**Background**

Small sewer repair contractors need a remote-controlled robot that drives through a buried pipe and cuts or cleans its wall: roots, deposits, protruding side connections. Today they dig. We build such machines to order, about 40 a year. We have our own machining, welding, assembly and pressure testing. Suppliers nearby cast, forge, mould, print, cut sheet, grind, harden, coat and make circuit boards, and stock drive parts are easy to get.

**Goals**

- The tool reaches the whole wall of round pipes of 200 to 350 mm bore. Customers also have pipes up to 600 mm and want them reached, with change parts if need be.
- At least 1 kW at a spindle with M14 thread. It holds 5 kg at the tool in any position, also with the power off.
- It drives at 10 m/min or more and drags 200 N of cable and hoses over wet clay pipe.
- The operator sees the tool and can turn the view at least 120° up and down. Spray must not blind him.
- The camera can be exchanged on the truck with hand tools, without opening the rest of the robot.

**Constraints**

- No longer than 1,050 mm stretched out, without its cable, so that it can be turned into the pipe from a manhole.
- At most 50 kg, for two people and a winch rope with a hook.
- The truck supplies 48 V at 480 W through a 9 mm cable, air at 8 bar through a 12 x 18 mm hose and water at 6 bar through an 8 x 13 mm hose.
- IP68, under 3 m of water, in sewage with grit.
- If it dies in the pipe, a rope pull of 500 N must bring it out, whatever position it stopped in.
- Parts and labour under 25,000 euros, without the truck's equipment.

# The design

**Weight against wet clay**

The pull comes first, because grip sets the mass. With a friction coefficient of 0.6, 200 N needs 200 / (0.6 x 9.81) = 34 kg on driven wheels. I aim at 45 kg, which grips with 265 N and stays under the 50 kg limit. Driving one axle would give about half of that, so all four wheels drive.

An aluminium carriage is easier to carry, but I estimate 25 kg of bronze in this layout. In aluminium the robot would weigh about 28 kg and pull 165 N. So the body is phosphor bronze; sewage attacks brass, which I keep for dry and oil-filled rooms, apart from some bought fittings.

One 150 W gearmotor lies lengthwise in the housing. Four wheel motors would need four sealed cable entries and as many controllers. A 15:25 bevel pair drives the second of seven equal gears, 48 mm apart. The axles carry the first and last, so both turn the same way. The motor's 15 N m becomes 15 x 25/15 x 0.85 = 21 N m, or 404 N at the 52 mm wheel radius, so the wheels slip before the motor stalls. Speed is 62 x 15/25 x 0.104 x π = 12 m/min. If the rear axle takes everything, an idler pin sees 2 x 21/0.024 = 1,750 N, 6 mm from the wall: 26 MPa at its 16 mm seat.

The wheels bolt on with or without 25 mm spacers. The robot is 124 mm wide over its wheels without them and 174 mm with them. In a 200 mm pipe the spacers come off, because the tyres would ride on their outer edges.

**Reaching round the wall**

A head rolls about the pipe's direction, an arm lifts from it, and a holder tilts the tool at the tip. A telescopic lift would avoid the long arm, but its slides would stand in grit.

The arm is 224 mm between axes and the tool face lies 100 mm beyond. Upright, it reaches about 322 mm above the roll axis. In a 350 mm pipe the crown is 269 mm above that axis, and in a 400 mm pipe 321 mm. A 600 mm pipe needs 526 mm. An arm 200 mm longer would make the robot 1,150 mm long, so this arm gives up the large crown.

For the worst torque I take 5 kg at 320 mm, 4 kg of arm at 110 mm and 2 kg of holder and tool at 230 mm: about 25 N m.

- **Roll:** a 12 N m gearmotor through 13:47 gives 41 N m after losses. The shaft runs in two bushes 39 mm apart. About 30 N m of overhang puts 770 N on the rear one: 770 / (16 x 10) = 4.8 MPa.
- **Lift:** an electric screw would hold well, but it would jam a dead robot against a pipe joint. I use a 25 mm cylinder at 60 bar, 2,900 N. Its lever is 21.5 mm with the arm level, 17.5 mm at 85° up and 13.8 mm at 20° down. The weakest case is pulling at 20° down, 34 N m. Check valves hold the load. Relief valves at 80 bar let the arm give way at no more than 3,930 x 0.0263 / 0.324 = 319 N, square to the stretched arm at the tool. A pipe joint that catches it closer to the pivot's height takes more. Pulling at 80 bar stresses the rod's 4.6 mm undercut to 3,300 / 16.6 = 199 MPa, so the rod is 420 stainless, tempered to 600 MPa yield.
- **Holder:** it needs 49 N x 0.1 m, about 5 N m, and gets 30. A motor at the tip would stand in the way of hose and tool. It lies between the arm sides. A 25:1 worm near the root should lock at rest, with its 4.8° lead angle, and six spur gears lead to the tip.
- **Camera tilt:** a small gearmotor gives 0.25 N m to a nearly balanced head. A slipping clutch protects it from knocks.

The supply settles the spindle: 480 W can't give 1 kW, so the tool is a bought 1.3 kW vane air motor.

The 3.0 kg tail behind the rear axle helps to balance the arm. I estimate the centre of mass 75 mm behind the front axle: 45 x 75 = 3,375 kg mm, against 5 x 445 = 2,225 for the load stretched forward. Without spacers about 2,570 remains, which is thin.

**Keeping sewage out**

Carriage and camera are separate dry rooms, each filled with gas to 0.5 bar, which balances 5 m of water. Each has a pressure switch. Turning shafts leave the carriage through double-lip seals on hardened, ground 420 stainless. The gears in the arm run in their own oil.

A slip ring and rotary joints would let the head turn for ever, but ±210° already covers the wall. The cost aim decides for loops of hose and cable that pay out over the head. Only the holder motor's lead runs through the hollow roll shaft. Air and water hoses lie under two leather straps, and a bent tube rinses the lens.

Power, drive and control boards are stacked above the rear axle. The four main motors are rated at 240 W together; I expect about 300 W from the truck.

**Forty a year**

The cost aim also rules out patterns and dies for the body. Housing, hood, nose and head are milled from solid bronze, which asks for pocket corners that a cutter can reach. Arm sides and the larger camera parts are milled aluminium, the latter black anodised. The arm's is still bare and bolted to bronze, which speeds its corrosion in sewage; it must be anodised too and insulated from the bronze. Shafts, hubs and spacers are turned; plates and gaskets are laser-cut. The travel, roll and holder gears are hobbed from 16MnCr5 and case-hardened; the small camera and sensor gears are brass. The gear guard has thin walls in three directions and carries no load, so it is printed in nylon. Only the tyres need a mould. Motors, pump, valves, worm set, bevel gears, bearings and seals are bought.

**Putting it together and getting at it**

The tail goes on first, then the travel gears are lowered in, some of them slid sideways into mesh. Axles, motor on its dowelled bracket, guard and bulkhead follow. The head's shaft is locked in the nose on the bench, and the nose is screwed on. Boards, cylinder and arm come next. The hood carries the hydraulics. Its leads are plugged while it is held up; then it is set down 1 mm back and two screws draw it onto the end gasket. The camera comes off with two screws and one plug on the hood; its lead is then drawn out from under the straps and out of a loose tie, which may have to be undone.

**What the targets get**

- Whole wall, 200 to 350 mm: met by geometry. In 200 mm the arm must swing about 6° to either side of level, and it has 20° down. There the leads beside the camera pass the pipe's floor by only a few millimetres when the head is upside down, which is to be tested.
- Pipes to 600 mm: missed. The crown is reached up to about 400 mm; at 600 mm it is 200 mm short. A lifting frame could use the wheel seats, but it isn't designed. It must be before release, as a change part that raises the roll axis by at least 526 - 322 = 204 mm and drives its own wheels; its mass and tipping have to be worked out.
- 1 kW, M14: met by the motor's rating, 1.3 kW; whether a long hose leaves it enough pressure is to be tested.
- 5 kg in any position: met on torque, 34 N m or more against 25. Tipping, forward without spacers and sideways with the arm swung out, is to be tested.
- Holding without power: met for the lift, where 25 N m needs 25,000 / (13.8 x 412) = 4.4 MPa, or 44 bar, against the relief valves' 80. The holder's worm needs a friction coefficient of about 0.08, which oil and shaking may undercut; if it creeps in the test, its motor needs a brake. The roll relies on its 500:1 gearhead, to be tested.
- 10 m/min: met, 12.
- 200 N pull: 265 N, or 232 N without spacers, if the friction is 0.6 and the robot weighs its full 45 kg; to be tested. There is no travel brake, only gearing and a shorted motor.
- View: met, ±140° between stops. Rinsing is to be tested.
- Camera exchange: met.
- Length: met, about 952 mm at worst, with the brush's rim foremost.
- Mass: 45 kg is the aim, against 50; the pieces have to be added up and the robot weighed. For the winch, the strength of bail and lugs has to be worked out and proof-loaded.
- Truck supplies: met; the 300 W is to be measured.
- IP68 at 3 m: to be tested.
- 500 N recovery: missed at worst. Dragging the robot with locked wheels already takes about 265 N. In a 200 mm pipe, a tool that points up and hooks a joint 122 mm above the pivot folds the arm only at 3,930 x 0.023 / 0.122 = 740 N. Before release, a valve that the rope pulls open must be added to let both cylinder ports out to the reservoir, so that the arm folds freely. The model still lacks this valve. It has to stay shut at the 200 N of normal drag; its linkage has to be worked out and the pull tested.
- 25,000 euros: not costed; parts and labour have to be priced before release. Bar stock, bought drives and hose loops serve it.

Two weak spots remain. The bail must be unhooked by hand before the robot enters a small pipe. Somebody has to climb down for it, because the lugs' mouths are only 1.5 mm higher than the bail's 6 mm wire, too tight for a pole from the street. This stays open: the lugs need wider mouths, with a catch that a pole can work. Until then the manual must demand tested air, a harness held from above, and nobody under the hanging robot. The air swivel passes the holder motor's tube by only about 2 mm, so the air motor has to be clamped at the right angle. The clamp must get a stop for this, which isn't in the model yet.

design.py (build123d, millimetres) builds the pieces and their assembly, and ends with product, the parts list, where each made piece names the folder of its shop programs. Its other words: bodies: what moves as one, the first standing still; joins: how the copies of a body hold; joints: a tree, each at 0 in the pose drawn; stops: copies that meet at the end of a range; loops: pins that close a linkage; couples: gears, screws, belts and cables; rolls: how it runs on the floor; cables: drawn only; order: each copy with the way it comes from, and how far; show: about six seconds of the product at work; along: threaded on before the wire is fixed; yearly: how many are made in a year; spec: the ratings, loads, sizes and flows of such a product; drives: what moves each axis; tools: tool points with their payload. Part 1 of 5:

FILE: design.py
"""Tethered four-wheel sewer milling robot: carriage, rolling head, hydraulic arm, tool holder, air motor and tilting camera."""
import math
from functools import cache

from build123d import *


# ---- Carriage. x runs from the front axle to the tail, z up from the floor.
AXLE_Z = 52  # also the tyre's radius
GEAR_M, GEAR_TEETH, GEAR_W, GEAR_Y = 1.5, 32, 10, 17  # seven gears in a row
GEAR_STEP = GEAR_M * GEAR_TEETH
WHEELBASE = 6 * GEAR_STEP
AXLES_X = (0, WHEELBASE)
IDLERS_X = [k * GEAR_STEP for k in (2, 3, 4, 5)]
BODY_Y, BOTTOM, KEEL, SPLIT = 40, 19, 6, 74  # half width, underside, its chamfer, top of the housing
FRONT, REAR, END_WALL = -40, 328, 10
ROOM_Y, ROOM_R, FLOOR, SUMP, SUMP_X, LANE_Y, LANE_R = 28, 7.5, 30, 25, (18, 66), 15.5, 5.5
WELL_R, WELL_Y = 55, 35
GASKET, GASKET_GAP, THIN, THIN_GAP, SEAL_T = 1, 0.8, 0.5, 0.4, 1  # gaskets free and fitted; a bonded seal under a screw's head
END_GASKET, END_GAP, HOOD_SLIDE = 2, 1.6, 1
HOOD_Z, HOOD_TOP, HOOD_DIP, HOOD_WALL, HOOD_PAD, HOOD_GRIP = SPLIT + GASKET_GAP, 114, 105, 3.5, 6.5, 32.5
DIP_X = (57, 161)
NOSE_X, BULKHEAD_X, NOSE_TOP, BULKHEAD_HEEL, NOSE_GRIP, TROUGH = -96, -50, 110, 26, 30, 3
TAIL_END, TAIL_Y, TAIL_Z, RIB_Z = 497, 22, (43, 81), 92
HEEL_X, HEEL_Y = 385, 16  # the tail's root is as deep as the housing, and takes the tow eye end on
BOX_X, BOX_Y, BOX_TOP, BOX_FLOOR = (343, 412), 18, 121, 100
LID_X, LID_Y, LID_T = (350, 402), 14, 2
BOX_ROOM = (LID_X[0] + 3, LID_X[1] - 3, -8, 8, 3.2)
TETHER_Z, LEAD_Z = 109, 105.5
BLOCK_X, BLOCK_Y, BLOCK_Z, BLOCK_SLOPE = (57, 231), 62, (24, 71), 20
LUG_X, LUG_Z, LUG_Y, LUG_T, LUG_SLOT, LUG_MOUTH = 80, 94, 54.5, 6, 8, (81, 88.5)  # the centre of mass lies under the lugs when the bail leans by BAIL_LEAN
STRAPS_X, STRAP_Z, STRAP_W, STRAP_T, STRAP_R, STRAP_TOP = (45, 234), 105, 22, 3, 24, 138
NAME_PLATE, NAME_RECESS, HOOD_PLATE = (41, 25, 0.5), 0.5, (6, 32, -37, -21, 1)

# ---- Wheels and travel drive
AXLE_D, SPACER_Y, SPACER_W, SPACER_D = 20, 36, 25, 92
SQUARE, SQUARE_D, SQUARE_PLAY = 14, 18, 0.06  # the drive square of axles and holder shaft, across flats and corners
HUB_Y, HUB_D, HUB_W, WHEEL_PCD = SPACER_Y + SPACER_W, 60, 26, 32
CUP_D, CUP, HUB_RIM, WHEEL_FLANGE_D, WHEEL_FLANGE_T, CAP_D, CAP_T = 61, 9.5, (68, 13), 42, 8, 20, 4
WHEEL_SEAT = CUP + WHEEL_FLANGE_T
TYRE_W, TREAD_BLOCKS, TREAD_DEPTH = 25, 10, 1.8
CARRIER_D, CARRIER_FLANGE, CARRIER_T, CARRIER_PCD = 36, 58, 10, 48
BEVEL_M, BEVEL_TEETH, BEVEL_FACE, BEVEL_BORE, BEVEL_HUB = 2, (15, 25), 8, 22, 14
MOTOR_X, MOTOR_Y, MOTOR_PILOT, PINION_HUB, PINION_ENDS = 91, -6, 22, 20, (19, 40.5)  # the pinion's faces from its apex
BRACKET_T, BRACKET_Y, BRACKET_TOP, TOE_X, TOE_Y, TOE_T, TOE_RIB = 15, 15, 69, 55, -10.5, 4, (-21.5, 44)  # the rib: its side and top
SHIELD_X, SHIELD_Y, SHIELD_Z, SHIELD_T, TRAY_X, TRAY_Y, TRAY_Z = (-22, 312.5), 14, (62, 78.5), 1.5, 24, 1, 70  # the gear guard
PIN_D, PIN_SEAT = 10, 8
IDLER_PIN_D, IDLER_SEAT, IDLER_HEAD, IDLER_BORE = 18, 16, 24, 20  # each idler turns on an overhung pin, in a wrapped bush to ISO 3547
TIGHT, SNUG = 0.012, 0.006  # a dowel, or a shaft in its keyed hub, is m6; a shaft in a ball bearing is k5, and the outer ring slides into H7
SLIP, RUN = 0.02, 0.03  # the play of a slip fit and of a running fit
EDGE_BREAK = 0.3  # the square edges of the large milled pieces are broken by this much
LIP_CONE = (2, 1.7)  # DIN 3760: the 30 degree cone that leads a shaft into its lip seal, on diameter and in length

# ---- Head roll, measured back from the nose's face
ROLL_Z = 66
ROLL_M, ROLL_TEETH, ROLL_PINION, ROLL_SHIFT = 1, 47, 13, 0.35
ROLL_CENTRES = ROLL_M * (ROLL_TEETH + ROLL_PINION) / 2
ROLL_MOTOR_ANGLE, ROLL_SENSOR_ANGLE = 22, -35  # from upright toward the near side
ROLL_D, ROLL_WALL, ROLL_GEAR_AT, ROLL_GEAR_W, ROLL_SEAT, ROLL_THREAD, ROLL_PITCH, ROLL_TAIL_D = 32, 18, 19.2, 18, 26, 25, 1.5, 16
ROLL_NUT_D, ROLL_NUT_FACE, ROLL_NUT_T, TAB_T, TAB_W, TAB_SLOT_R = 38, 32, 7, 1.25, 5, 10.3  # lock nut KM5 on tab washer MB5
ROLL_NUT_AT = ROLL_GEAR_AT + ROLL_GEAR_W + TAB_T
FLANGE_D, FLANGE_SIDES, FLANGE_T, FLANGE_PCD, SPIGOT_D = 78, (60, 64), 6, 46, 28

# ---- O-rings: bore and cord
O_RINGS = {"Carrier": (38, 1.5), "Flange": (33, 1.5), "Pivot": (30, 2), "Port": (5, 1.5), "Gland": (26, 1.5), "Nipple": (22, 1.5), "Tube": (26, 1.5), "Trunnion": (4.2, 1), "Lens": (8, 1.5)}
PORT_SEAT, TUBE_SEAT, TRUNNION_GROOVE = (8.2, 1.15), (25, 2), (4.4, 14.8, 16.1)  # diameter and depth, or diameter, from and to
RING_LEAD_L, RING_LEAD_ANGLE = 0.8, 20  # ISO 3601-2: the cone that leads a trunnion's O-ring into the fork; its mouth is wider than the ring

# ---- Hydraulics and boards
# The pump turns either way and feeds the cylinder through a double pilot-operated check valve. Each cylinder port has a relief valve to the reservoir,
# so that the arm gives way to a knock, and folds when a dead robot is towed out.
MANIFOLD_X, MANIFOLD_Y, MANIFOLD_Z, GALLERY_Z, GALLERY_D = (68, 120), 27, (79, HOOD_DIP - HOOD_WALL), 90, 3
PUMP_Y, PUMP_L, VALVE_Y, TANK_Y, SUCTION_X, SUCTION_Y, SUCTION_Z = -14, 72, 10, 16, 80.5, -17, 85
FEEDS_X, FEEDS_Y, FEED_Z = (95.5, 102), (PUMP_Y - 5, PUMP_Y + 5), 93  # the corners of the galleries from the pump's two ports to the check valve
VALVE_STEPS = [(12.5, 13), (11.5, 19), (10, 25), (8.5, 32)]  # the check valve's cavity: diameter, and depth to its end
RELIEF_D, RELIEF_L, RELIEF_DEPTH, RELIEF_Z = 6, 16, 28, 86
CARTRIDGE_SEAT, LEAD_IN = (16, 1.5), 30
PORTS_X, PORT_BLOCK_X, PORT_BLOCK_Y, PORT_BLOCK_H, PORT_Z = (90, 108), (84, 114), (-6.5, 17), 13, 112
SINK_X, SINK_GRIP, CONVERTER_Y, CONVERTER_Z, CONVERTER_SIZE, CONVERTER_LEADS_Z = (250.5, 261.5), 24, -9.7, 50, (38, 36, 13), 66.5
BOARD_X, BOARD_T, POST_H, STACK_H = 278, 1.6, 44.5, 13
BOARD_HOLES = [(x, y) for x in (-32, 32) for y in (-22, 8)]
BOARDS_Z = [FLOOR + POST_H + k * (BOARD_T + STACK_H) for k in range(3)]
BOARDS_FRONT, BOARD_BACK, BOARD_Y, BOARD_EAR = (-62, -68, -48), 15, 26.5, 4.5  # power, drive and control board
MICRO_FIT, JST_GH, PEG_IN = 3.7, 2.2, 4.6  # Molex Micro-Fit 3.0 and JST GH sockets: the height of the mouth, and the peg behind it
# each socket: its board, its edge (-1 front, 1 back), y, and the height of its mouth
SOCKETS = {"supply": (0, 1, -2.5, MICRO_FIT), "rails out": (0, 1, -13, MICRO_FIT), "converter": (0, -1, 4.5, MICRO_FIT),
           "rails in": (1, 1, -7, MICRO_FIT), "drive link": (1, 1, 18, 1), "holder motor": (1, -1, -17, MICRO_FIT), "roll motor": (1, -1, -6.5, MICRO_FIT), "pump": (1, -1, 3.5, MICRO_FIT),
           "drive motor": (1, -1, 18, MICRO_FIT), "control link": (2, 1, 18, 1), "signals": (2, 1, -4, JST_GH), "roll sensor": (2, -1, -18, JST_GH), "camera": (2, -1, 3, JST_GH),
           "lift encoder": (2, -1, 19, JST_GH)}
TWIN_PEGS = {"rails in": (-3.85, 3.85), "drive motor": (-2.35, 2.35)}  # sockets of ten and eight contacts

# ---- Head and arm. X runs forward from the pivot, Y to the near side, Z up.
PIVOT_X, PIVOT_D, LIFT, LIFT_RANGE = -125, 14, 3, (-20, 85)
HEAD_R, HEAD_Y, HEAD_BACK, HEAD_LEAD_Z = 30, 32.5, -22, -11
ARM_L, ARM_R, ARM_Y, ARM_T = 224, 28, 33, 15
NEAR_Y = ARM_Y + ARM_T
CASE_R, CASE_X, CASE_Y, SENSOR_Y = 20, 24, (41, 53.5), 43  # the gear case, and its floor under the lift encoder
COVER_Y, COVER_EDGE, BULGE_L, BULGE_R, BULGE_Y, RIM_R = (NEAR_Y + THIN_GAP, 57), 3, 20, 24.6, 62, 24
GUARD_X, GUARD_R, GUARD_Y, FAR_GUARD_Y, GUARD_T = 198, 17, 55, 46, 3
FAR_POCKETS, FAR_POCKET_Z, FAR_FLOOR = [(16, 64), (94, 124), (146, 180)], 17, 3  # under the far side's cover
OIL_PLUGS = [(55, -9), (185, 9.5)]
CRANK, CRANK_D, ANCHOR, ANCHOR_D, ANCHOR_SEATS, CYLINDER_Y = (17, -20), 8, (135, -9), 12, (4, 5.5), -16
BORE, ROD_D, BARREL_D, BORE_FROM, BORE_TO, BARREL_L = 25, 10, 32, 18, 72, 94  # from the anchor pin
COLLAR_D, COLLAR_FROM, GLAND_THREAD, ROD_SEAL_AT, SPOT_FACE = 38, 73, 28, -20, (9.5, 0.8)
RETAINER_D, RETAINER_BORE, RETAINER_T = 19, 13, 1.9
PISTON_L, PISTON_BOSS, ROD_L, EYE_L, EYE_W = 12, 4, 81, 13, 12
OIL_PORTS = [(78.5, -20, COLLAR_D), (13, -32, BARREL_D)]  # along the barrel, turned from upright, and the diameter there
WORM_M, WORM_D, WORM_L, WORM_TEETH, WORM_Y, WHEEL_W, TANG, TANG_SLOT = 1.5, 18, 22, 25, 16.7, 12, 4, 4.08
# six spur gears from the holder back to the worm wheel's pinion
SPUR_M, SPUR_TEETH, SPUR_SHIFTS, SPURS_Z, SPUR_W, SPUR_PLAY = 1.5, (24, 20, 24, 24, 24, 12), (0, 0, 0, 0, 0, 0.3), (0, -3, 0, 0, 0, -4), 12, 0.05
SPUR_RADII = [SPUR_M * (teeth / 2 + shift) for teeth, shift in zip(SPUR_TEETH, SPUR_SHIFTS)]
SPURS_X = [ARM_L - sum(math.sqrt((SPUR_RADII[n] + SPUR_RADII[n + 1]) ** 2 - (SPURS_Z[n] - SPURS_Z[n + 1]) ** 2) for n in range(k)) for k in range(len(SPUR_TEETH))]
SPUR_Y = (sum(CASE_Y) - SPUR_W) / 2
SPUR_PIN_D, SPUR_PIN_Y, NEEDLE_D, PINION_D, PINION_SEAT = 12, (35.5, 55.5), 16, 15, 21  # for needle bearings HK1210 and HK1510
WHEEL_X, WHEEL_Z = SPURS_X[-1], SPURS_Z[-1]
WORM_Z = WHEEL_Z - (WORM_M * WORM_TEETH + WORM_D) / 2
WORM_LEAD, WORM_ANGLE = math.pi * WORM_M, math.degrees(math.atan(WORM_M / WORM_D))
GEARBOX_X, GEARBOX_Z, GEARBOX_HUMP, WHEEL_ROOM, WHEEL_SPIGOT, BRIDGE_X, BRIDGE_Z = (33, 87), (-46.5, 17), (70, 19.7), 42, 2.2, (70, 105), 9
WORM_BEARINGS_X, WORM_END, WORM_SEAL, NIPPLE_WALL = (WHEEL_X - 18.5, WHEEL_X + 12.5), 90, (10, 19, 4), 3
TUBE_D, TUBE_BORE, TUBE_L, TUBE_LEAD_AT, TUBE_LUG, TUBE_THREAD, NIPPLE_L = 32, 28.4, 77.5, 71.5, (20.5, 30, 3), 24, 6.5  # the lug: radius, angle, thickness
TUBE_BOSS = (19.5, 12, 65.5)  # for the motor's socket: the radius of its face, its width and its start
PACKING, PACKING_FLOOR, PACKING_SET, PACKING_THREAD, PACKING_SCREW_L = (4, 7.2, 3.5), 6.8, 2.8, (8, 0.75), 6.5  # a 4 mm lead's stuffing box: its rubber free, and as squeezed
# Hoses and leads come aboard the arm beside the camera, outside the nose's upper corners, so that the raised arm can't nip them
CLIP_X, CLIP_Y, CLIP_Z, CLIP_SLOT, LEAD_FINGER = (42.5, 71), -21.5, (18, 26), (49, 64.5, -23.5), (42.5, 46.5)
GUIDE_X, GUIDE_L, GUIDE_D, GUIDE_Y, FOOT_T = 75, 48, 25, 38.5, 3
NOZZLE_D, NOZZLE_X, NOZZLE_Y, NOZZLE_R, NOZZLE_BEND, NOZZLE_TIP, NOZZLE_CLAMP_X = 5, (92, 168), -43.5, 14, 165, 10, 112
GUIDE_Z, NOZZLE_Z = ARM_R + FOOT_T + GUIDE_D / 2 + 1, 36

# ---- Tool holder. Z runs along the spindle, X across it, from the holder's axis.
TOOL_ANGLE, TOOL_OFFSET, NECK_D, CLAMP_H, CLAMP_GAP, CLAMP_EAR = 43, 8, 44, 32, 1, 12
AIR_MOTOR_D, BRUSH_Z, TOOL_FACE, HOLDER_RANGE = 54, 86, 100, (-77, 128)
SOCKET_Y, HOLDER_STUD, TENON_X, TENON_Y, TENON_W, TENON_GRIP = 22.5, 11, (-18, 7.5), 26.5, 14, 2.3
MAGNET, MAGNET_CUP, HOLDER_ENCODER, ENCODER_GAP = (6, 3), (9.5, 5), (8, 3), 0.7  # diameter and height
ENCODER_LEAD = [(ARM_L, 0), (196, -14.5), (78, -14.5), (62, 2), (36, 2)]  # its groove in the cover
LEAD_GROOVE = (2.2, 1.8)  # width and depth
SWIVEL = [(TOOL_OFFSET, 0, -18), (TOOL_OFFSET, 0, -30), (41, 0, -30), (41, 18, -30), (48, 18, 12), (42, 21, 23)]  # its elbows pass the motor tube, and the ferrule goes between the arm sides

# ---- Camera, in the arm's frame
SHOE_T, CAN_X, CAN_R, CAN_Z, CAN_ROOM_X, CAN_GRIP, CAN_ENTRY_ANGLE = 3, (38, 73), 21, 28, 60.5, 14, 60
CAN_STEP, CAN_TAIL_Y = (56.5, 30.5), 14  # the can's tail is cut down, so that it passes the nose as the head rolls with the arm right up
CAMERA_BASE = GEARBOX_Z[1] + SHOE_T
TILT_X, TILT_Z, FORK_Y, FORK_GAP, FORK_TOP, FORK_ROOM_Y = 123, 31.5, 22.5, 14.5, 48, 17
TILT_M, TILT_TEETH, TILT_GEAR_Y, TILT_GEAR_W, TILT_SHAFT, TILT_FLAT = 0.5, (30, 24, 24, 17), 17.3, 2, 3, 1
TILT_MOTOR_L, DOME_D, DOME_H, FORK_COVER_T, WIRE_WAY = 45, 15, 8.5, 1.5, (77.5, -12)  # the motor's end stands in a dome of the far cover
TILT_GEARS_X = [TILT_X - TILT_M * sum(a + b for a, b in zip(TILT_TEETH[:k], TILT_TEETH[1:])) / 2 for k in range(4)]
EYE_BOX, FRAME_T, TRUNNION_D = (-15, 12, 14, 16), 3, 6  # the head: back, front, half width, half height
EYE_DEPTH, LAMP_LEDGE, PANE, LAMP_D = 22.5, 2.1, (18, 12.8, 1.5), 4.8
TILT_STOP, STOP_R, STOP_D, STOP_T = 140, 6.5, 2, 1.5  # a finger on the wire trunnion meets a pin in the fork
LAMPS = [(x, y) for y in (-10, 10) for x in (-5.8, 0, 5.8)]

# ---- Bail. Z runs up from the lugs.
BAIL_LEAN, BAIL_D, BAIL_R, BAIL_SHOULDER, BAIL_PITCH, LOOP_H, LOOP_TIP, LOOP_BEND = 9, 6, 9, 138, 42, 47, 18, 40
BAIL_Y = LUG_Y - BAIL_R
BAIL_APEX = BAIL_SHOULDER + BAIL_Y * math.tan(math.radians(BAIL_PITCH))
HOOK_Z, HOOK_H, WEIGHT_D, WEIGHT_T = BAIL_APEX - 0.15, 54, 64, 17
HOOK_MOUTH = (4.5, 20, 5, 26)

# ---- Keys: shaft diameter, place along the shaft, width, length, how many
KEY_SIZES = {4: (4, 2.5, 1.8), 5: (5, 3, 2.3), 6: (6, 3.5, 2.8), 8: (7, 4, 3.3)}  # DIN 6885 by width: height, depth in the shaft and in the hub
KEY_PLAY = 0.05  # the bevel pinion's keyways are D10, a sliding fit
AXLE_KEY, BEVEL_KEY, PINION_KEY = (AXLE_D, GEAR_Y + 1, 6, 14, 1), (BEVEL_BORE, -6.5, 6, 12, 2), (12, 12.9, 4, 20, 2)
ROLL_KEY, WORM_WHEEL_KEY = (ROLL_SEAT, ROLL_GEAR_AT + 8.7, 8, 16, 2), (PINION_D, WORM_Y + 4, 5, 18, 2)

# ---- Screws: pitch, clearance hole, cap head diameter, key
METRIC = {1.6: (0.35, 1.8, 3, 1.5), 2: (0.4, 2.4, 3.8, 1.5), 2.5: (0.45, 2.9, 4.5, 2), 3: (0.5, 3.4, 5.5, 2.5),
          4: (0.7, 4.5, 7, 3), 5: (0.8, 5.5, 8.5, 4), 6: (1, 6.6, 10, 5), 8: (1.25, 9, 13, 6)}
X, Y, Z = Vector(1, 0, 0), Vector(0, 1, 0), Vector(0, 0, 1)
ON_BASE = (Align.CENTER, Align.CENTER, Align.MIN)
HOLE_TABLE = []  # each hole as it is cut: place, steps, pitch, fits


def facing(way, *points):
    """Places whose z points out of the work along way."""
    return [Plane(p, x_dir=Z if abs(way.X) > 0.9 else X, z_dir=way).location for p in points]


def spot(way, *point):
    return facing(way, point)[0]


def bolt_circle(diameter, count, z=0, start=0):
    return [Rot(0, 0, start + 360 * k / count) * Pos(diameter / 2, 0, z) for k in range(count)]


def sunk(places, depth):
    return [p * Pos(0, 0, -depth) for p in places]


def within(frames, places):
    return [f * p for f in frames for p in places]


def pressed(d):
    """A shaft or bush for a press fit in an H7 hole: over by twice the hole's tolerance."""
    return d + (0.025 if d <= 6 else 0.03 if d <= 10 else 0.04 if d <= 18 else 0.05)


def meshing(angle, wheel, pinion):
    """The turn of a pinion that lies at angle from a wheel with a tooth on its x axis."""
    return Rot(0, 0, 180 + 180 / pinion + angle * wheel / pinion)


def spur_turns():
    """The turn of each spur gear, from the holder's on, at which it meshes with the one before."""
    turns = [90 - TOOL_ANGLE]
    for k, (driver, teeth) in enumerate(zip(SPUR_TEETH, SPUR_TEETH[1:])):
        toward = math.degrees(math.atan2(SPURS_Z[k] - SPURS_Z[k + 1], SPURS_X[k + 1] - SPURS_X[k]))
        turns.append((toward + 180 + 180 / teeth + (toward - turns[-1]) * driver / teeth) % (360 / teeth))
    return turns


# ---- Frames of the links
FLIP = Rot(180, 0, 0)
ROLL = spot(X, NOSE_X, 0, ROLL_Z)
ROLL_MOTOR, ROLL_SENSOR = [ROLL * Rot(0, 0, a) * Pos(ROLL_CENTRES, 0, FRONT - NOSE_X) for a in (ROLL_MOTOR_ANGLE, ROLL_SENSOR_ANGLE)]
AXLES = facing(Y, *[(x, 0, AXLE_Z) for x in AXLES_X])
CORNERS = within(AXLES, [FLIP, Pos()])
CLUSTER = spot(Y, GEAR_STEP, 0, AXLE_Z) * Rot(0, 0, 180 / GEAR_TEETH)
IDLERS = facing(Y, *[(x, GEAR_Y, AXLE_Z) for x in IDLERS_X])
DRIVE_MOTOR = spot(-X, MOTOR_X, MOTOR_Y, AXLE_Z)
DRIVE_SHAFT = DRIVE_MOTOR * Rot(0, 0, 90 + 180 / BEVEL_TEETH[0] + 180 / GEAR_TEETH * BEVEL_TEETH[1] / BEVEL_TEETH[0])
HEAD = Pos(PIVOT_X, 0, ROLL_Z) * Rot(0, 0, 180)
ARM = HEAD * Rot(0, -LIFT, 0)
CRANK_AT = (HEAD * Pos(CRANK[0], CYLINDER_Y, CRANK[1])).position
ANCHOR_AT = (ARM * Pos(ANCHOR[0], CYLINDER_Y, ANCHOR[1])).position
BARREL = Plane(ANCHOR_AT, x_dir=(CRANK_AT - ANCHOR_AT).cross(Y), z_dir=CRANK_AT - ANCHOR_AT).location
PISTON = BARREL * Pos(0, 0, (CRANK_AT - ANCHOR_AT).length - ROD_L - EYE_L)
WORM = ARM * spot(X, 0, WORM_Y, WORM_Z)
SPURS = [ARM * spot(Y, x, 0, z) * Rot(0, 0, turn) for x, z, turn in zip(SPURS_X, SPURS_Z, spur_turns())]
HOLDER_SHAFT, *SPUR_IDLERS, WHEEL = SPURS
WORM_TURN = Rot(0, 0, WORM_TEETH * (spur_turns()[-1] - 90))
HOLDER = ARM * Pos(ARM_L, 0, 0) * Rot(0, 90 - TOOL_ANGLE, 0)
TOOL = HOLDER * Pos(TOOL_OFFSET, 0, 0)
CAMERA = ARM * Pos(TILT_X, 0, TILT_Z)
LENS = CAMERA * Plane.YZ.offset(EYE_BOX[1]).location
TILT_GEARS = [ARM * spot(Y, x, TILT_GEAR_Y, TILT_Z) * Rot(0, 0, k % 2 * 180 / TILT_TEETH[k]) for k, x in enumerate(TILT_GEARS_X)]
BAIL = Pos(LUG_X, 0, LUG_Z) * Rot(0, BAIL_LEAN, 0)
TETHER_LINK, LINK_L, LINK_R, LINK_WIRE = Plane((14, 0, 6), x_dir=Y, z_dir=(7, 0, -1)).location, 56, 6, 4  # at the eye of the tether's clamp

# ---- Screw patterns, each on the face where its thread starts
SIDES = (-1, 1)
HOOD_LOW = facing(Z, *[(x, s * 34, SPLIT) for x in (72, 144) for s in SIDES])
HOOD_HIGH = facing(Z, *[(x, s * y, SPLIT) for x, y in ((-25, 31.5), (214, 34), (322.5, 24)) for s in SIDES])
HOOD_DOWEL, HOOD_TIES = spot(Z, 196, 34, SPLIT), facing(-X, *[(FRONT, s * 34.5, 106) for s in SIDES])
HOOD_BLANKS = [spot(s * Y, 266, s * BODY_Y, 107.5) for s in SIDES]
LEAD_EYE = spot(Z, -72, 0, NOSE_TOP - TROUGH)
NAME_SEAT = spot(-Y, -73, NAME_RECESS - BODY_Y, 88)
PLATE_SCREWS = facing(Z, *[(x, sum(HOOD_PLATE[2:4]) / 2 - 4, HOOD_TOP) for x in (HOOD_PLATE[0] + 4, HOOD_PLATE[1] - 4)])
BULKHEAD_SCREWS = facing(-X, *[(FRONT, s * y, z) for y, z in ((13, 34), (22, 64)) for s in SIDES])
NOSE_SCREWS = facing(-X, *[(BULKHEAD_X, s * y, z) for y, z in ((20, 103), (27, 31)) for s in SIDES])
NOSE_DOWELS = facing(-X, (BULKHEAD_X, -30, 78), (BULKHEAD_X, 30, 72))
TAIL_SCREWS = facing(-X, *[(REAR, y, z) for y, z in ((-13, 66), (13, 66), (0, 56))])
BLOCK_SCREWS = {s: facing(s * Y, *[(x, s * BODY_Y, 50) for x in (116, 178)]) for s in SIDES}
STRAP_SCREWS = [spot(s * Y, x, s * BODY_Y, STRAP_Z) for x in STRAPS_X for s in SIDES]
CHEEK_HOLES = [(x, 87) for x in (368, 381, 394)]
RIB_SCREWS = [spot(s * Y, x, s * BOX_Y, z) for s in SIDES for x, z in CHEEK_HOLES]
BOX_SCREWS = facing(Z, *[(x, 0, RIB_Z) for x in (360, 392)])
LID_SCREWS = facing(Z, *[(LID_X[0] + 4 + 11 * k, s * 11, BOX_TOP) for k in range(5) for s in SIDES])
CARRIER_SCREWS, CARRIER_FACE = bolt_circle(CARRIER_PCD, 4, WELL_Y, 45), spot(-Z, 0, 0, WELL_Y)
WHEEL_SCREWS = bolt_circle(WHEEL_PCD, 6, 0, 30)
BRACKET_SCREWS, TOE_SCREW = facing(Z, *[(MOTOR_X - 6, MOTOR_Y + s * 17.2, FLOOR) for s in SIDES]), spot(Z, TOE_X + 6, TOE_Y - 5.5, FLOOR)
BRACKET_DOWELS = facing(Z, *[(TOE_X + x, (TOE_RIB[0] - ROOM_Y) / 2, FLOOR) for x in (5.5, 17)])
SHIELD_SCREWS = facing(Z, *[(x, y, BRACKET_TOP) for x, y in ((MOTOR_X - 11, MOTOR_Y - 5), (MOTOR_X - 4, MOTOR_Y - 5), (sum(SINK_X) / 2, CONVERTER_Y))])
DRIVE_MOTOR_SCREWS, ROLL_MOTOR_HOLES, HOLDER_MOTOR_SCREWS = bolt_circle(32, 4, 0, 45), bolt_circle(26, 6, 0, 128), bolt_circle(15, 6)
PINION_SCREW, PINION_WASHER = Pos(0, 0, MOTOR_X - GEAR_STEP - PINION_ENDS[0]), (5.3, 15, 1.2)
ROLL_MOTOR_SCREWS = ROLL_MOTOR_HOLES[:4]  # those that the nose gasket covers
FLANGE_SCREWS = bolt_circle(FLANGE_PCD, 6, -1 - FLANGE_T)
PORT_SCREWS = facing(Z, *[(x, -1, MANIFOLD_Z[1]) for x in PORTS_X])
MANIFOLD_PORTS, BLOCK_PORTS = [facing(out, *[(x, VALVE_Y, z) for x in PORTS_X]) for out, z in ((Z, MANIFOLD_Z[1]), (-Z, HOOD_DIP))]
PUMP_SCREWS = [Pos(s * 8, s * 10.3, 0) for s in SIDES]
PUMP = spot(X, MANIFOLD_X[1], PUMP_Y, GALLERY_Z)
GALLERY_PLUGS = facing(-Y, (SUCTION_X, -MANIFOLD_Y, SUCTION_Z)) + [spot(s * Y, x, s * MANIFOLD_Y, FEED_Z) for s, x in zip(SIDES, FEEDS_X)]
RELIEF_BORES = facing(-Y, *[(x, -MANIFOLD_Y, RELIEF_Z) for x in PORTS_X])
PORT_FITTINGS = [spot(s * X, x, VALVE_Y, PORT_Z) for s, x in zip(SIDES, PORT_BLOCK_X)]
CAMERA_ENTRY, ENCODER_ENTRY = facing(Z, (170, 20, HOOD_TOP), (145, 22, HOOD_DIP))
CAMERA_COUPLING, CAMERA_PLUG_L, LEAD_SOCKET_H, LEAD_PLUG_END = spot(X, 14, 0, 8), 28, 9, (16, 0, 6)  # M12 and M8 connectors, IEC 61076-2
FILL_VALVE, OIL_FILLER, SUPPLY_ENTRY = spot(Z, 307, 20, HOOD_TOP), spot(Z, 79.5, 20.5, MANIFOLD_Z[1]), spot(X, REAR, 0, LEAD_Z)
TOW_EYE, TAIL_HOLES = spot(X, HEEL_X, 0, 29.5), facing(Z, *[(x, -17, TAIL_Z[1]) for x in (420, 466)])
SINK_SCREWS = facing(Z, *[(sum(SINK_X) / 2, CONVERTER_Y + s * 7.5, FLOOR) for s in SIDES])
CONVERTER, CONVERTER_SCREWS = spot(X, SINK_X[1], CONVERTER_Y, CONVERTER_Z), [Pos(s * 15.5, t * 14.5, 0) for s in SIDES for t in SIDES]
POSTS = facing(Z, *[(BOARD_X + x, y, FLOOR) for x, y in BOARD_HOLES])
COVER_SCREWS = facing(Y, *[(33 + 38 * k, NEAR_Y, s * RIM_R) for k in range(5) for s in SIDES]) + [spot(Y, 0, NEAR_Y, 0) * Rot(0, 0, a) * Pos(RIM_R, 0, 0) for a in (120, 240)]
GUARD_SCREWS = [spot(Y, ARM_L, NEAR_Y, 0) * Rot(0, 0, a) * Pos(RIM_R - 0.7, 0, 0) for a in (-35, 35)] + facing(Y, *[(ARM_L - 10, NEAR_Y, s * (RIM_R - 0.7)) for s in SIDES])
FAR_GUARD = Pos(0, GUARD_Y - FAR_GUARD_Y, 0) * FLIP
FAR_GUARD_SCREWS = sunk(within([FAR_GUARD], GUARD_SCREWS), NEAR_Y - GUARD_Y)
FAR_COVER_SCREWS = facing(-Y, *[(26 + 54 * k, -FAR_GUARD_Y, s * (RIM_R - 1)) for k in range(4) for s in SIDES], (1 - RIM_R, -FAR_GUARD_Y, 0))
CLIP_SCREWS = facing(-Y, *[(x - s * 3.3, -ARM_Y, sum(CLIP_Z) / 2) for s, x in zip(SIDES, CLIP_X)])
ARM_BLANKS = facing(Y, *[(x, -ARM_Y, 11) for x in (188, 198)])
FILLERS = facing(Y, *[(x, COVER_Y[1], z) for x, z in OIL_PLUGS])
GEARBOX_SCREWS = facing(Y, *[(x, ARM_Y, z) for x, z in ((37, -14.5), (43, 14.5), (82, -14.5), (82, 11.5))])
SPUR_PINS = facing(Y, *[(x, CASE_Y[0], z) for x, z in zip(SPURS_X[1:-1], SPURS_Z[1:-1])])
WORM_BORE, TUBE_SCREW = spot(X, GEARBOX_X[1], WORM_Y, WORM_Z), Rot(0, 0, TUBE_LUG[1]) * Pos(TUBE_LUG[0], 0, 0)
TENON_SCREW = spot(-Y, 0, TENON_Y, 0)
BRIDGE_SCREWS = facing(-Y, *[(x, -ARM_Y, 13) for x in (75, 86)])
ANCHOR_SCREW = spot(-Y, ANCHOR[0], -ARM_Y - ANCHOR_SEATS[0], ANCHOR[1])
SENSOR_SCREWS = facing(Y, *[(s * 14, SENSOR_Y, 0) for s in SIDES])
GUIDE_SCREWS = facing(Z, *[(GUIDE_X + s * (GUIDE_L / 2 + 5), GUIDE_Y, ARM_R) for s in SIDES])
NOZZLE_SCREWS = facing(Z, *[(NOZZLE_CLAMP_X + s * 4, -36.3, ARM_R) for s in SIDES])
CLAMP_SCREWS = facing(X, *[(TOOL_OFFSET - CLAMP_GAP / 2, s * 27.5, t * 11.5) for s in SIDES for t in SIDES])
SHOE_SCREWS = facing(Z, *[(BRIDGE_X[1] - 3.5, s * 27.7, GEARBOX_Z[1]) for s in SIDES])
FORK_SCREWS = facing(-Z, *[(77.5, y, CAMERA_BASE) for y in (-5, 9)])
CAN_SCREWS = facing(-X, *[(CAN_X[1], s * 8, 42) for s in SIDES])
CAN_VALVE, CAN_LAMP = facing(-X, (CAN_X[0], 0, 26), (CAN_STEP[0], 0, 35))
CAN_ENTRY = Pos(64.6, 0, CAN_Z) * Rot(CAN_ENTRY_ANGLE, 0, 0) * Pos(0, 0, CAN_R - 1.1)
TUBE_ENTRY, STOP_PIN = spot(Y, 0, TUBE_BOSS[0], TUBE_LEAD_AT), spot(-Y, TILT_X + STOP_R, -FORK_ROOM_Y, TILT_Z)
HEAD_ENTRY, CASE_ENTRY = spot(X, HEAD_R - 5, 0, HEAD_LEAD_Z), spot(-Y, 33, ARM_Y, 17.3)
FLANGE_FACE, PIVOT_FACES = spot(-X, HEAD_BACK, 0, 0), [spot(s * Y, 0, s * ARM_Y, 0) for s in (1, -1)]
TRUNNION_MOUTHS = {s: spot(s * Y, TILT_X, s * FORK_ROOM_Y, TILT_Z) for s in SIDES}
FORK_COVER_HOLES = [(x, TILT_Z + s * 7.8) for x in (77, 115.3) for s in SIDES]
FORK_COVER_SCREWS = [spot(s * Y, x, s * FORK_Y, z) for s in SIDES for x, z in FORK_COVER_HOLES]
FRAME_SCREWS = [Pos(s * 11.8, y, 0) for s in SIDES for y in (-9, 0, 9)]


# ---------------------------------------------------------------- features
def at_x(x):
    """Sketch in y and z; extrudes toward +x."""
    return Plane.YZ.offset(x)


def at_y(y):
    """Sketch in x and z; extrudes toward -y."""
    return Plane.XZ.offset(-y)


def at_z(z):
    return Plane.XY.offset(z)


def rect(a0, a1, b0, b1, radius=0, mode=Mode.ADD):
    with Locations(((a0 + a1) / 2, (b0 + b1) / 2)):
        if radius:
            RectangleRounded(a1 - a0, b1 - b0, radius, mode=mode)
        else:
            Rectangle(a1 - a0, b1 - b0, mode=mode)


def disc(a, b, radius, mode=Mode.ADD):
    with Locations((a, b)):
        Circle(radius, mode=mode)


def oval(a0, a1, b, radius, mode=Mode.ADD):
    with Locations(((a0 + a1) / 2, b)):
        SlotCenterToCenter(a1 - a0, 2 * radius, mode=mode)


def chamfered(corners):
    """The points of an outline whose corners are (a, b) or (a, b, chamfer)."""
    points = []
    for k, corner in enumerate(corners):
        here = Vector(corner[:2])
        if len(corner) == 2:
            points.append(here)
        else:
            points += [here + (Vector(other[:2]) - here).normalized() * corner[2] for other in (corners[k - 1], corners[(k + 1) % len(corners)])]
    return [(p.X, p.Y) for p in points]


def outline(*corners, mode=Mode.ADD):
    Polygon(*chamfered(corners), align=None, mode=mode)


def half_section(corners):
    with BuildSketch(Plane.XZ) as section:
        outline(*[(c[0] / 2, *c[1:]) for c in corners])
    return section.sketch


def turned(*corners, mode=Mode.ADD):
    """Revolves an outline of (diameter, z) or (diameter, z, chamfer) about z."""
    revolve(half_section(corners), Axis.Z, mode=mode)


def rod(place, diameter, length, mode=Mode.ADD):
    with Locations(place):
        Cylinder(diameter / 2, length, align=ON_BASE, mode=mode)


def hexagon(place, flats, length, mode=Mode.ADD):
    with BuildSketch(Plane(place)) as section:
        RegularPolygon(flats / 2, 6, major_radius=False)
    extrude(section.sketch, length, mode=mode)


def block(x0, x1, y0, y1, z0, z1, mode=Mode.ADD):
    with Locations((x0, y0, z0)):
        Box(x1 - x0, y1 - y0, z1 - z0, align=Align.MIN, mode=mode)


def holes(places, *steps, pitch=None, fits=()):
    """Cuts a hole of (diameter, depth) steps at each place. With a pitch its first step is a thread; the diameters in fits are H7."""
    corners = [(0, -steps[0][1]), *[(d, -depth) for d, depth in steps]] + [(0, -steps[-1][1])] * bool(steps[-1][0])
    cutter = Solid.revolve(half_section(corners).face(), 360, Axis.Z)
    with Locations(*places):
        add(cutter, mode=Mode.SUBTRACT)
    HOLE_TABLE.extend((place, steps, pitch, fits) for place in places)


def bored(places, d, depth, lead=0, **finish):
    holes(places, *([(d + 2 * lead, 0), (d, lead)] if lead else [(d, 0)]), (d, depth), **finish)


def reamed(places, d, depth, lead=0):
    bored(places, d, depth, lead, fits=[d])


def threaded(places, d, depth, pitch=None):
    """A thread right through."""
    bored(places, d, depth, pitch=pitch or METRIC[d][0])


def drilled(places, d, depth, ream=False):
    holes(places, (d, 0), (d, depth), (0, depth + 0.182 * d), fits=[d] * ream)


def tapped(places, d, depth, pitch=None, drill=None):
    """A blind thread, with its tap drill 2.5 pitches deeper."""
    pitch = pitch or METRIC[d][0]
    core, drill = d - pitch, drill or depth + 2.5 * pitch
    holes(places, (d, 0), (d, depth), (core, depth), (core, drill), (0, drill + 0.182 * core), pitch=pitch)


def cleared(places, d, grip):
    """A screw's way through a piece of thickness grip that lies on the places."""
    holes(places, (METRIC[d][1], -grip), (METRIC[d][1], 0))


def counterbored(places, d, grip, top):
    _, clear, head, _ = METRIC[d]
    holes(places, (head + 0.5 + 0.5 * (d > 3), -top), (head + 0.5 + 0.5 * (d > 3), -grip), (clear, -grip), (clear, 0))


def countersunk(places, d, grip):
    clear, head = METRIC[d][1], 2.24 * d
    holes(places, (head, -grip), (clear, (head - clear) / 2 - grip), (clear, 0))


def blanked(places):
    """Spare M3 threads, each closed by a countersunk screw."""
    holes(places, (6.72, 0), (3, 1.86), (3, 7), (2.5, 7), (2.5, 8.25), (0, 8.7), pitch=0.5)


def groove_depth(name):
    """It squeezes its O-ring by 23%."""
    return round(0.77 * O_RINGS[name][1] * 20) / 20


def face_groove(name, place):
    """A groove for the O-ring that seals on the face at place."""
    bore, cord = O_RINGS[name]
    with BuildSketch(Plane(place)) as groove:
        Circle(bore / 2 + cord + 0.1)
        Circle(bore / 2 - 0.4 * cord + 0.1, mode=Mode.SUBTRACT)
    extrude(groove.sketch, -groove_depth(name), mode=Mode.SUBTRACT)


def key_places(d, z, width, length, count):
    """The floors of the keyseats in a shaft along z; the first is on its +x side."""
    return within(bolt_circle(0, count), facing(X, (d / 2 - KEY_SIZES[width][1], 0, z)))


def keyseat(d, z, width, length, count):
    with BuildSketch(*map(Plane, key_places(d, z, width, length, count))) as seats:
        SlotOverall(length, width)
    extrude(seats.sketch, width, mode=Mode.SUBTRACT)


def keyway_top(d, width):
    return d / 2 + KEY_SIZES[width][2]


def keyway(key, z0, z1, play=0):
    """Through a hub."""
    d, _, width, _, count = key
    block(-keyway_top(d, width) * (count - 1), keyway_top(d, width), -(width + play) / 2, (width + play) / 2, z0, z1, Mode.SUBTRACT)


def square_end(z0, z1):
    with BuildSketch(at_z(z0)) as waste:
        Circle(SQUARE_D)
        Rectangle(SQUARE - SQUARE_PLAY, SQUARE - SQUARE_PLAY, mode=Mode.SUBTRACT)
    extrude(waste.sketch, z1 - z0, mode=Mode.SUBTRACT)


def square_hole(length):
    Box(SQUARE, SQUARE, length, align=ON_BASE, mode=Mode.SUBTRACT)


def spanner_flats(across, z0, z1):
    for s in SIDES:
        with Locations((0, s * (across / 2 + 5), z0)):
            Box(2 * across, 10, z1 - z0, align=ON_BASE, mode=Mode.SUBTRACT)


def stuffing_box(place):
    """A thread and a floor, between which a hollow screw squeezes a rubber packing onto a lead."""
    d, pitch = PACKING_THREAD
    holes([place], (d, 0), (d, PACKING_FLOOR - 2.3), (d - pitch, PACKING_FLOOR - 2.3), (d - pitch, PACKING_FLOOR), pitch=pitch)


def magnet_pocket(end, size=MAGNET):
    """The corners of a pocket in a shaft's end for an angle encoder's magnet, or for its cup."""
    d, height = size
    return (d + 0.1, end), (d + 0.1, end - height), (0, end - height)


def flank(module, teeth, shift, backlash, steps=5):
    """Radius and half angle of a 20 degree involute tooth, from its foot to its tip."""
    pitch, angle = module * teeth / 2, math.radians(20)
    base, root, tip = pitch * math.cos(angle), pitch - (1.25 - shift) * module, pitch + (1 + shift) * module
    half = (module * (math.pi / 2 + 2 * shift * math.tan(angle)) - backlash) / (2 * pitch) + math.tan(angle) - angle
    foot = max(base, root)
    radii = [foot + (tip - foot) * (k / (steps - 1)) ** 1.5 for k in range(steps)]
    return root, [(r, math.degrees(half - math.tan(math.acos(base / r)) + math.acos(base / r))) for r in radii]


def polar(radius, angle):
    return Vector(radius, 0).rotate(Axis.Z, angle)


def backlash_of(module):
    return round(0.04 + 0.05 * module, 2)


def gear_face(module, teeth, shift=0, backlash=None):
    """An involute gear's outline, with a tooth on +x."""
    root, side = flank(module, teeth, shift, backlash or backlash_of(module))
    edges, step = [], 360 / teeth
    for k in range(teeth):
        rise = [polar(r, k * step - a) for r, a in side]
        fall = [polar(r, k * step + a) for r, a in reversed(side)]
        feet = [polar(root, k * step + a) for a in (-side[0][1], side[0][1], step - side[0][1])]
        edges += [Edge.make_spline(rise), Edge.make_three_point_arc(rise[-1], polar(side[-1][0], k * step), fall[0]), Edge.make_spline(fall), Edge.make_line(*feet[1:])]
        if side[0][0] > root:
            edges += [Edge.make_line(feet[0], rise[0]), Edge.make_line(fall[-1], feet[1])]
    return Face(Wire(edges))


# ---------------------------------------------------------------- carriage
def wheel_wells(floor=WELL_Y):
    for corner in CORNERS:
        rod(corner * Pos(0, 0, floor), 2 * WELL_R, BODY_Y, Mode.SUBTRACT)


def body_section(top, edge):
    outline((-BODY_Y, BOTTOM, KEEL), (BODY_Y, BOTTOM, KEEL), (BODY_Y, top, edge), (-BODY_Y, top, edge))


def make_housing():
    with BuildPart() as housing:
        with BuildSketch(at_x(FRONT)):
            outline((-BODY_Y, BOTTOM, KEEL), (BODY_Y, BOTTOM, KEEL), (BODY_Y, SPLIT), (-BODY_Y, SPLIT))
        extrude(amount=REAR - FRONT)
        wheel_wells()
        with BuildSketch(at_z(FLOOR)):
            rect(FRONT + END_WALL, REAR - END_WALL, -ROOM_Y, ROOM_Y, ROOM_R)
        with BuildSketch(at_z(SUMP)):  # deeper under the gears
            rect(*SUMP_X, -8, ROOM_Y, ROOM_R)
            rect(FRONT + END_WALL, SUMP_X[1], 7, ROOM_Y, ROOM_R)
            rect(SUMP_X[0], REAR - END_WALL - 2, LANE_Y, ROOM_Y, LANE_R)
            for x in (*IDLERS_X[1:3], WHEELBASE):  # these gears slide into mesh from the side
                rect(x - 15.5, x + 15.5, 3, ROOM_Y, ROOM_R)
        with BuildSketch(at_z(ROLL_Z - ROOM_R)):  # a way for the holder motor's cable
            rect(FRONT, FRONT + END_WALL, -ROOM_R, ROOM_R)
        extrude(amount=SPLIT, mode=Mode.SUBTRACT)
        wall = WELL_Y - ROOM_Y
        reamed(sunk(CORNERS, -WELL_Y), CARRIER_D, wall, 0.3)
        tapped(within(CORNERS, CARRIER_SCREWS), 3, 4.4, drill=5.3)
        reamed(facing(Y, *[(x, BODY_Y, AXLE_Z) for x in IDLERS_X]), IDLER_SEAT, BODY_Y - ROOM_Y)
        reamed(facing(Y, (GEAR_STEP, BODY_Y, AXLE_Z)), PIN_SEAT, BODY_Y - ROOM_Y)
        reamed(facing(-Y, (GEAR_STEP, -WELL_Y, AXLE_Z)), 12, wall, 0.5)
        tapped(HOOD_LOW + HOOD_HIGH, 4, 8)
        drilled([HOOD_DOWEL], 4, 9.5, ream=True)
        threaded(BULKHEAD_SCREWS, 6, END_WALL + 2)
        cleared(TAIL_SCREWS, 6, END_WALL)
        tapped(BLOCK_SCREWS[-1] + BLOCK_SCREWS[1], 6, 8.5, drill=10.1)
        tapped(POSTS + BRACKET_SCREWS + SINK_SCREWS + [TOE_SCREW], 5, 7.3, drill=8.5)
        drilled(BRACKET_DOWELS, 4, 7.5, ream=True)
    return housing.part


def make_hood():
    step = HOOD_TOP - HOOD_DIP
    with BuildPart() as hood:
        with BuildSketch(at_x(FRONT)):
            outline((-BODY_Y, HOOD_Z), (BODY_Y, HOOD_Z), (BODY_Y, HOOD_TOP, 2), (-BODY_Y, HOOD_TOP, 2))
        extrude(amount=REAR - FRONT)
        with BuildSketch(at_y(BODY_Y)):
            outline((DIP_X[0], HOOD_TOP), (DIP_X[0] + step, HOOD_DIP), (DIP_X[1] - step, HOOD_DIP), (DIP_X[1], HOOD_TOP))
        extrude(amount=2 * BODY_Y, mode=Mode.SUBTRACT)
        wheel_wells(WELL_Y - 0.2)
        with BuildSketch(at_z(HOOD_DIP - HOOD_WALL)):
            rect(NOSE_X, REAR - END_WALL, -ROOM_Y, ROOM_Y, ROOM_R)
        with BuildSketch(at_z(HOOD_TOP - HOOD_PAD)):  # thick enough for the threads of glands and fill valve
            rect(DIP_X[1], REAR - END_WALL, 10, ROOM_Y, ROOM_R)
            rect(192, REAR - END_WALL, -ROOM_Y, ROOM_Y, ROOM_R)
        with BuildSketch(at_z(HOOD_DIP - 0.5)):  # beside the roll motor
            rect(NOSE_X, DIP_X[0], -26, 8, ROOM_R)
        with BuildSketch(at_z(HOOD_TOP - HOOD_WALL)):  # over the roll motor, the control board and the supply lead
            rect(NOSE_X, DIP_X[0], -24, 8, ROOM_R)
            rect(200, 298, -26, 26, ROOM_R)
            rect(222, REAR - END_WALL - 3, -ROOM_Y, 13, ROOM_R)
            rect(222, REAR - END_WALL, -13, 13, ROOM_R)
        with BuildSketch(at_z(HOOD_Z + 4)):  # the dowel guides the hood as the tie screws draw it onto the bulkhead
            oval(HOOD_DOWEL.position.X - 2, HOOD_DOWEL.position.X + 1, HOOD_DOWEL.position.Y, 2.05)
        extrude(amount=-SPLIT, mode=Mode.SUBTRACT)
        counterbored(HOOD_LOW, 4, 23.5, 40)
        counterbored(HOOD_HIGH, 4, HOOD_GRIP, 40)
        tapped(STRAP_SCREWS, 5, 7.5)
        tapped(HOOD_TIES, 4, 7.5)
        blanked(HOOD_BLANKS)
        cleared(PORT_SCREWS, 4, HOOD_WALL)
        bored(sunk([OIL_FILLER], -HOOD_WALL), 5.2, HOOD_WALL)
        bored(facing(Z, *[(x, VALVE_Y, HOOD_DIP) for x in PORTS_X]), 3, HOOD_WALL)
        tapped(PLATE_SCREWS, 3, 6)
        threaded([FILL_VALVE], 10, HOOD_PAD, 1)
        threaded([CAMERA_ENTRY], 12, HOOD_PAD, 1)
        threaded([ENCODER_ENTRY], 8, HOOD_WALL, 0.5)
        holes([SUPPLY_ENTRY], (10, 0), (10, 7), (9, 7), (9, END_WALL), pitch=1)
    return hood.part

def make_hood_gasket():
    with BuildPart() as gasket:
        with BuildSketch():
            rect(FRONT, REAR, -BODY_Y, BODY_Y)
            rect(NOSE_X, REAR - END_WALL, -ROOM_Y + 1, ROOM_Y - 1, ROOM_R, Mode.SUBTRACT)
            with Locations(*[(x, s * BODY_Y) for x in AXLES_X for s in SIDES]):
                Rectangle(2 * math.sqrt(WELL_R**2 - (SPLIT - AXLE_Z) ** 2), 2 * (BODY_Y - WELL_Y), mode=Mode.SUBTRACT)
            rect(FRONT + 2 * END_WALL, REAR - END_WALL, -ROOM_Y, ROOM_Y, 2, Mode.SUBTRACT)
        extrude(amount=GASKET)
        cleared(sunk(HOOD_LOW + HOOD_HIGH, SPLIT), 4, GASKET)
        bored(sunk([HOOD_DOWEL], SPLIT - GASKET), 4.2, GASKET)
    return gasket.part


def make_end_gasket():
    with BuildPart() as gasket:  # seals the bulkhead to housing and hood; a dab of sealant joins the hood gasket's two ends to it
        with BuildSketch():
            rect(-WELL_Y + 1, WELL_Y - 1, BOTTOM + 1, HOOD_TOP)
            outline((-BODY_Y, 91), (BODY_Y, 91), (BODY_Y, HOOD_TOP, 2), (-BODY_Y, HOOD_TOP, 2))
            rect(-ROOM_Y, ROOM_Y, BULKHEAD_HEEL - 0.5, HOOD_TOP - HOOD_WALL, mode=Mode.SUBTRACT)
            for place in HOOD_TIES:
                disc(place.position.Y, place.position.Z, METRIC[4][1] / 2, Mode.SUBTRACT)
        extrude(amount=END_GASKET)
    return gasket.part


def make_bulkhead():
    thick = FRONT - BULKHEAD_X
    with BuildPart() as bulkhead:
        with BuildSketch(at_x(BULKHEAD_X)):
            body_section(HOOD_TOP, 2)
        extrude(amount=thick)
        wheel_wells()
        with BuildSketch(at_x(FRONT)):  # a rebate for the end gasket
            rect(-BODY_Y, BODY_Y, BOTTOM, HOOD_TOP)
            rect(-ROOM_Y + 0.5, ROOM_Y - 0.5, BULKHEAD_HEEL, HOOD_TOP - HOOD_WALL - 0.5, mode=Mode.SUBTRACT)
        extrude(amount=-END_GAP, mode=Mode.SUBTRACT)
        reamed(facing(-X, (BULKHEAD_X, 0, ROLL_Z)), ROLL_TAIL_D + 2, thick, 0.4)
        reamed([ROLL_MOTOR], 17, thick, 0.4)
        threaded([ROLL_SENSOR], 10, thick, 1)
        countersunk(within([ROLL_MOTOR * FLIP], ROLL_MOTOR_SCREWS), 3, thick)
        counterbored(BULKHEAD_SCREWS, 6, 3.5, thick)
        cleared(HOOD_TIES, 4, thick)
        threaded(NOSE_SCREWS, 5, thick)
        reamed(NOSE_DOWELS, 4, thick, 0.3)
    return bulkhead.part


def nose_section():
    body_section(NOSE_TOP, 6)
    disc(0, NOSE_TOP - TROUGH + 22, 22, Mode.SUBTRACT)  # a trough for the leads
    for s in SIDES:  # flutes, which lead to the hood's tie screws
        disc(s * 35.2, 106.2, 5.2, Mode.SUBTRACT)


def gear_room(mode=Mode.ADD):
    for axis, radius in ((ROLL, 25.5), (ROLL_MOTOR, 8.6), (ROLL_SENSOR, 8.6)):
        disc(axis.position.Y, axis.position.Z, radius, mode)


def make_nose():
    length = BULKHEAD_X - NOSE_X
    with BuildPart() as nose:
        with BuildSketch(at_x(NOSE_X)):
            nose_section()
        extrude(amount=length - THIN_GAP)
        with BuildSketch(at_y(BODY_Y)):
            outline((NOSE_X, NOSE_TOP - 11), (NOSE_X + 17, NOSE_TOP), (NOSE_X, NOSE_TOP))
        extrude(amount=2 * BODY_Y, mode=Mode.SUBTRACT)
        wheel_wells()
        with BuildSketch(at_x(NOSE_X + ROLL_WALL)):
            gear_room()
        extrude(amount=length, mode=Mode.SUBTRACT)
        holes([ROLL * FLIP], (43, 0), (42, 0.5), (42, 5.3), (ROLL_D + 4, 5.3), (ROLL_D + 4, ROLL_GEAR_AT), fits=[42, ROLL_D + 4])  # seal and bush
        with BuildSketch(Plane(NAME_SEAT)):
            RectangleRounded(NAME_PLATE[0] + 1, NAME_PLATE[1] + 1, 2)
        extrude(amount=NAME_RECESS, mode=Mode.SUBTRACT)
        drilled(sunk([ROLL_MOTOR], FRONT - NOSE_X - ROLL_WALL), 6, 7, ream=True)
        counterbored(NOSE_SCREWS, 5, NOSE_GRIP, length)
        drilled(within(NOSE_DOWELS, [FLIP]), 4 + RUN, 8.5, ream=True)
        tapped([LEAD_EYE * Pos(0, 0, 0.1)], 3, 7)
    return nose.part


def make_nose_gasket():
    well = math.sqrt(WELL_R**2 - BULKHEAD_X**2)
    with BuildPart() as gasket:
        with BuildSketch():
            nose_section()
            gear_room(Mode.SUBTRACT)
            with Locations(*[(s * BODY_Y, AXLE_Z) for s in SIDES]):
                Rectangle(2 * (BODY_Y - WELL_Y), 2 * well, mode=Mode.SUBTRACT)
            for places, d in ((NOSE_SCREWS, METRIC[5][1]), (NOSE_DOWELS, 4.2)):
                for place in places:
                    disc(place.position.Y, place.position.Z, d / 2, Mode.SUBTRACT)
        extrude(amount=THIN)
    return gasket.part


def make_name_plate():
    with BuildPart() as plate:
        with BuildSketch():
            RectangleRounded(*NAME_PLATE[:2], 1.5)
        extrude(amount=NAME_PLATE[2])
    return plate.part


def make_hood_plate():
    *plan, thick = HOOD_PLATE
    with BuildPart() as plate:  # takes the rub of the air hose
        with BuildSketch(at_z(HOOD_TOP)):
            rect(*plan, 3)
        extrude(amount=thick)
        cleared(PLATE_SCREWS, 3, thick)
    return plate.part


def side_block():
    (x0, x1), (z0, z1), knee = BLOCK_X, BLOCK_Z, 65
    foot = BLOCK_Y - (knee - z0) * math.tan(math.radians(BLOCK_SLOPE))
    with BuildPart() as side:
        with BuildSketch(at_x(x0)):
            outline((-BODY_Y, z0), (-BODY_Y, z1), (-BLOCK_Y, z1, 2), (-BLOCK_Y, knee), (-foot, z0))
        extrude(amount=x1 - x0)
        with BuildSketch(at_z(z0)):
            outline((x0, -BODY_Y - 8), (x0, -BLOCK_Y), (x0 + 11, -BLOCK_Y))
            outline((x1, -BODY_Y - 8), (x1 - 11, -BLOCK_Y), (x1, -BLOCK_Y))
        extrude(amount=z1 - z0, mode=Mode.SUBTRACT)
        with BuildSketch(at_y(-LUG_Y + LUG_T / 2)):  # the lifting lug, a hook that opens forward over a sill, behind which a slack bail drops
            disc(LUG_X, LUG_Z, 11)
            outline((LUG_X - 11, LUG_Z), (LUG_X - 11, LUG_MOUTH[0]), (LUG_X - 14, z1), (LUG_X + 58, z1), (LUG_X + 5.5, LUG_Z + 9.5))
            rect(LUG_X - 12, LUG_X, *LUG_MOUTH, mode=Mode.SUBTRACT)
            rect(LUG_X - LUG_SLOT / 2, LUG_X + LUG_SLOT / 2, LUG_MOUTH[0] - 1, LUG_Z, mode=Mode.SUBTRACT)
            for z in (LUG_MOUTH[0] - 1, LUG_Z):
                disc(LUG_X, z, LUG_SLOT / 2, Mode.SUBTRACT)
        extrude(amount=LUG_T)
    return side.part


def make_near_side_block():
    with BuildPart() as side:
        add(side_block())
        counterbored(BLOCK_SCREWS[-1], 6, 5, BLOCK_Y - BODY_Y)
    return side.part


def make_far_side_block():
    with BuildPart() as side:
        add(side_block())
        mirror(about=Plane.XZ, mode=Mode.REPLACE)
        counterbored(BLOCK_SCREWS[1], 6, 5, BLOCK_Y - BODY_Y)
    return side.part


def make_tail():
    z0, z1 = TAIL_Z
    with BuildPart() as tail:
        with BuildSketch(at_x(REAR)):
            outline((-TAIL_Y, z0, 5), (TAIL_Y, z0, 5), (TAIL_Y, z1), (-TAIL_Y, z1))
        extrude(amount=TAIL_END - REAR)
        block(BOX_X[0], LID_X[1], -BOX_Y, BOX_Y, z1, RIB_Z)
        block(REAR, HEEL_X, -HEEL_Y, HEEL_Y, BOTTOM, z0)
        block(REAR, REAR + HOOD_SLIDE + 0.5, -TAIL_Y, TAIL_Y, SPLIT, z1, Mode.SUBTRACT)  # room to set the hood down before it is drawn forward
        tapped(TAIL_SCREWS + [TOW_EYE], 6, 12)
        tapped(RIB_SCREWS + BOX_SCREWS + TAIL_HOLES, 4, 9.2)
    return tail.part


def make_cheek():
    with BuildPart() as cheek:
        with BuildSketch():
            outline((REAR + 2, TAIL_Z[1]), (LID_X[1], TAIL_Z[1]), (LID_X[1], 107, 5), (REAR + 2, 101))
            with Locations(*CHEEK_HOLES):
                Circle(METRIC[4][1] / 2, mode=Mode.SUBTRACT)
        extrude(amount=TAIL_Y - BOX_Y)
    return cheek.part


def make_junction_box():
    x0, x1 = BOX_X
    with BuildPart() as box:
        with BuildSketch(at_z(RIB_Z)):
            outline((x0, -BOX_Y), (x1, -BOX_Y, 7), (x1, BOX_Y, 7), (x0, BOX_Y))
        extrude(amount=BOX_TOP - RIB_Z)
        chamfer(box.edges().group_by(Axis.Z)[-1], 2)
        with BuildSketch(at_z(BOX_TOP - 8)):  # finger grips
            with Locations(*[(LID_X[0] + 4 + 11 * k, s * (BOX_Y + 0.5)) for k in range(5) for s in SIDES]):
                Circle(3.5)
        with BuildSketch(at_z(BOX_FLOOR)):
            rect(*BOX_ROOM)
        extrude(amount=BOX_TOP, mode=Mode.SUBTRACT)
        tapped(facing(X, (x1, 0, TETHER_Z)), 16, 10.5, 1.5, 17)
        tapped(facing(-X, (x0, 0, LEAD_Z)), 10, 7, 1, 12)
        tapped(LID_SCREWS, 2.5, 5)
        cleared(BOX_SCREWS, 4, BOX_FLOOR - RIB_Z)
    return box.part


def make_box_lid():
    with BuildPart() as lid:
        with BuildSketch():
            rect(*LID_X, -LID_Y, LID_Y, 3)
        extrude(amount=LID_T)
        cleared(sunk(LID_SCREWS, BOX_TOP), 2.5, LID_T)
    return lid.part


def make_lid_gasket():
    with BuildPart() as gasket:
        with BuildSketch():
            rect(*LID_X, -LID_Y, LID_Y, 3)
            rect(*BOX_ROOM, Mode.SUBTRACT)
        extrude(amount=THIN)
        cleared(sunk(LID_SCREWS, BOX_TOP), 2.5, THIN)
    return gasket.part


def make_strap():
    rise = STRAP_TOP - STRAP_Z
    with BuildPart() as strap:
        with BuildSketch(at_x(-STRAP_W / 2)):
            rect(-BODY_Y - STRAP_T, BODY_Y + STRAP_T, -2 * rise, rise, STRAP_R + STRAP_T)
            rect(-BODY_Y, BODY_Y, -3 * rise, rise - STRAP_T, STRAP_R, Mode.SUBTRACT)
            rect(-BLOCK_Y, BLOCK_Y, -3 * rise, 0, mode=Mode.SUBTRACT)
        extrude(amount=STRAP_W)
        for s in SIDES:
            with BuildSketch(at_y(s * (BODY_Y + STRAP_T / 2))):
                Circle(STRAP_W / 2)
                rect(-STRAP_W, STRAP_W, 0, rise, mode=Mode.SUBTRACT)
            extrude(amount=STRAP_T / 2, both=True)
            cleared(facing(s * Y, (0, s * BODY_Y, 0)), 5, STRAP_T)
    return strap.part


def make_strap_washer():
    with BuildPart() as washer:
        turned((0, 0), (20, 0), (20, 3.5, 1), (0, 3.5))
        countersunk([Pos()], 5, 3.5)
    return washer.part
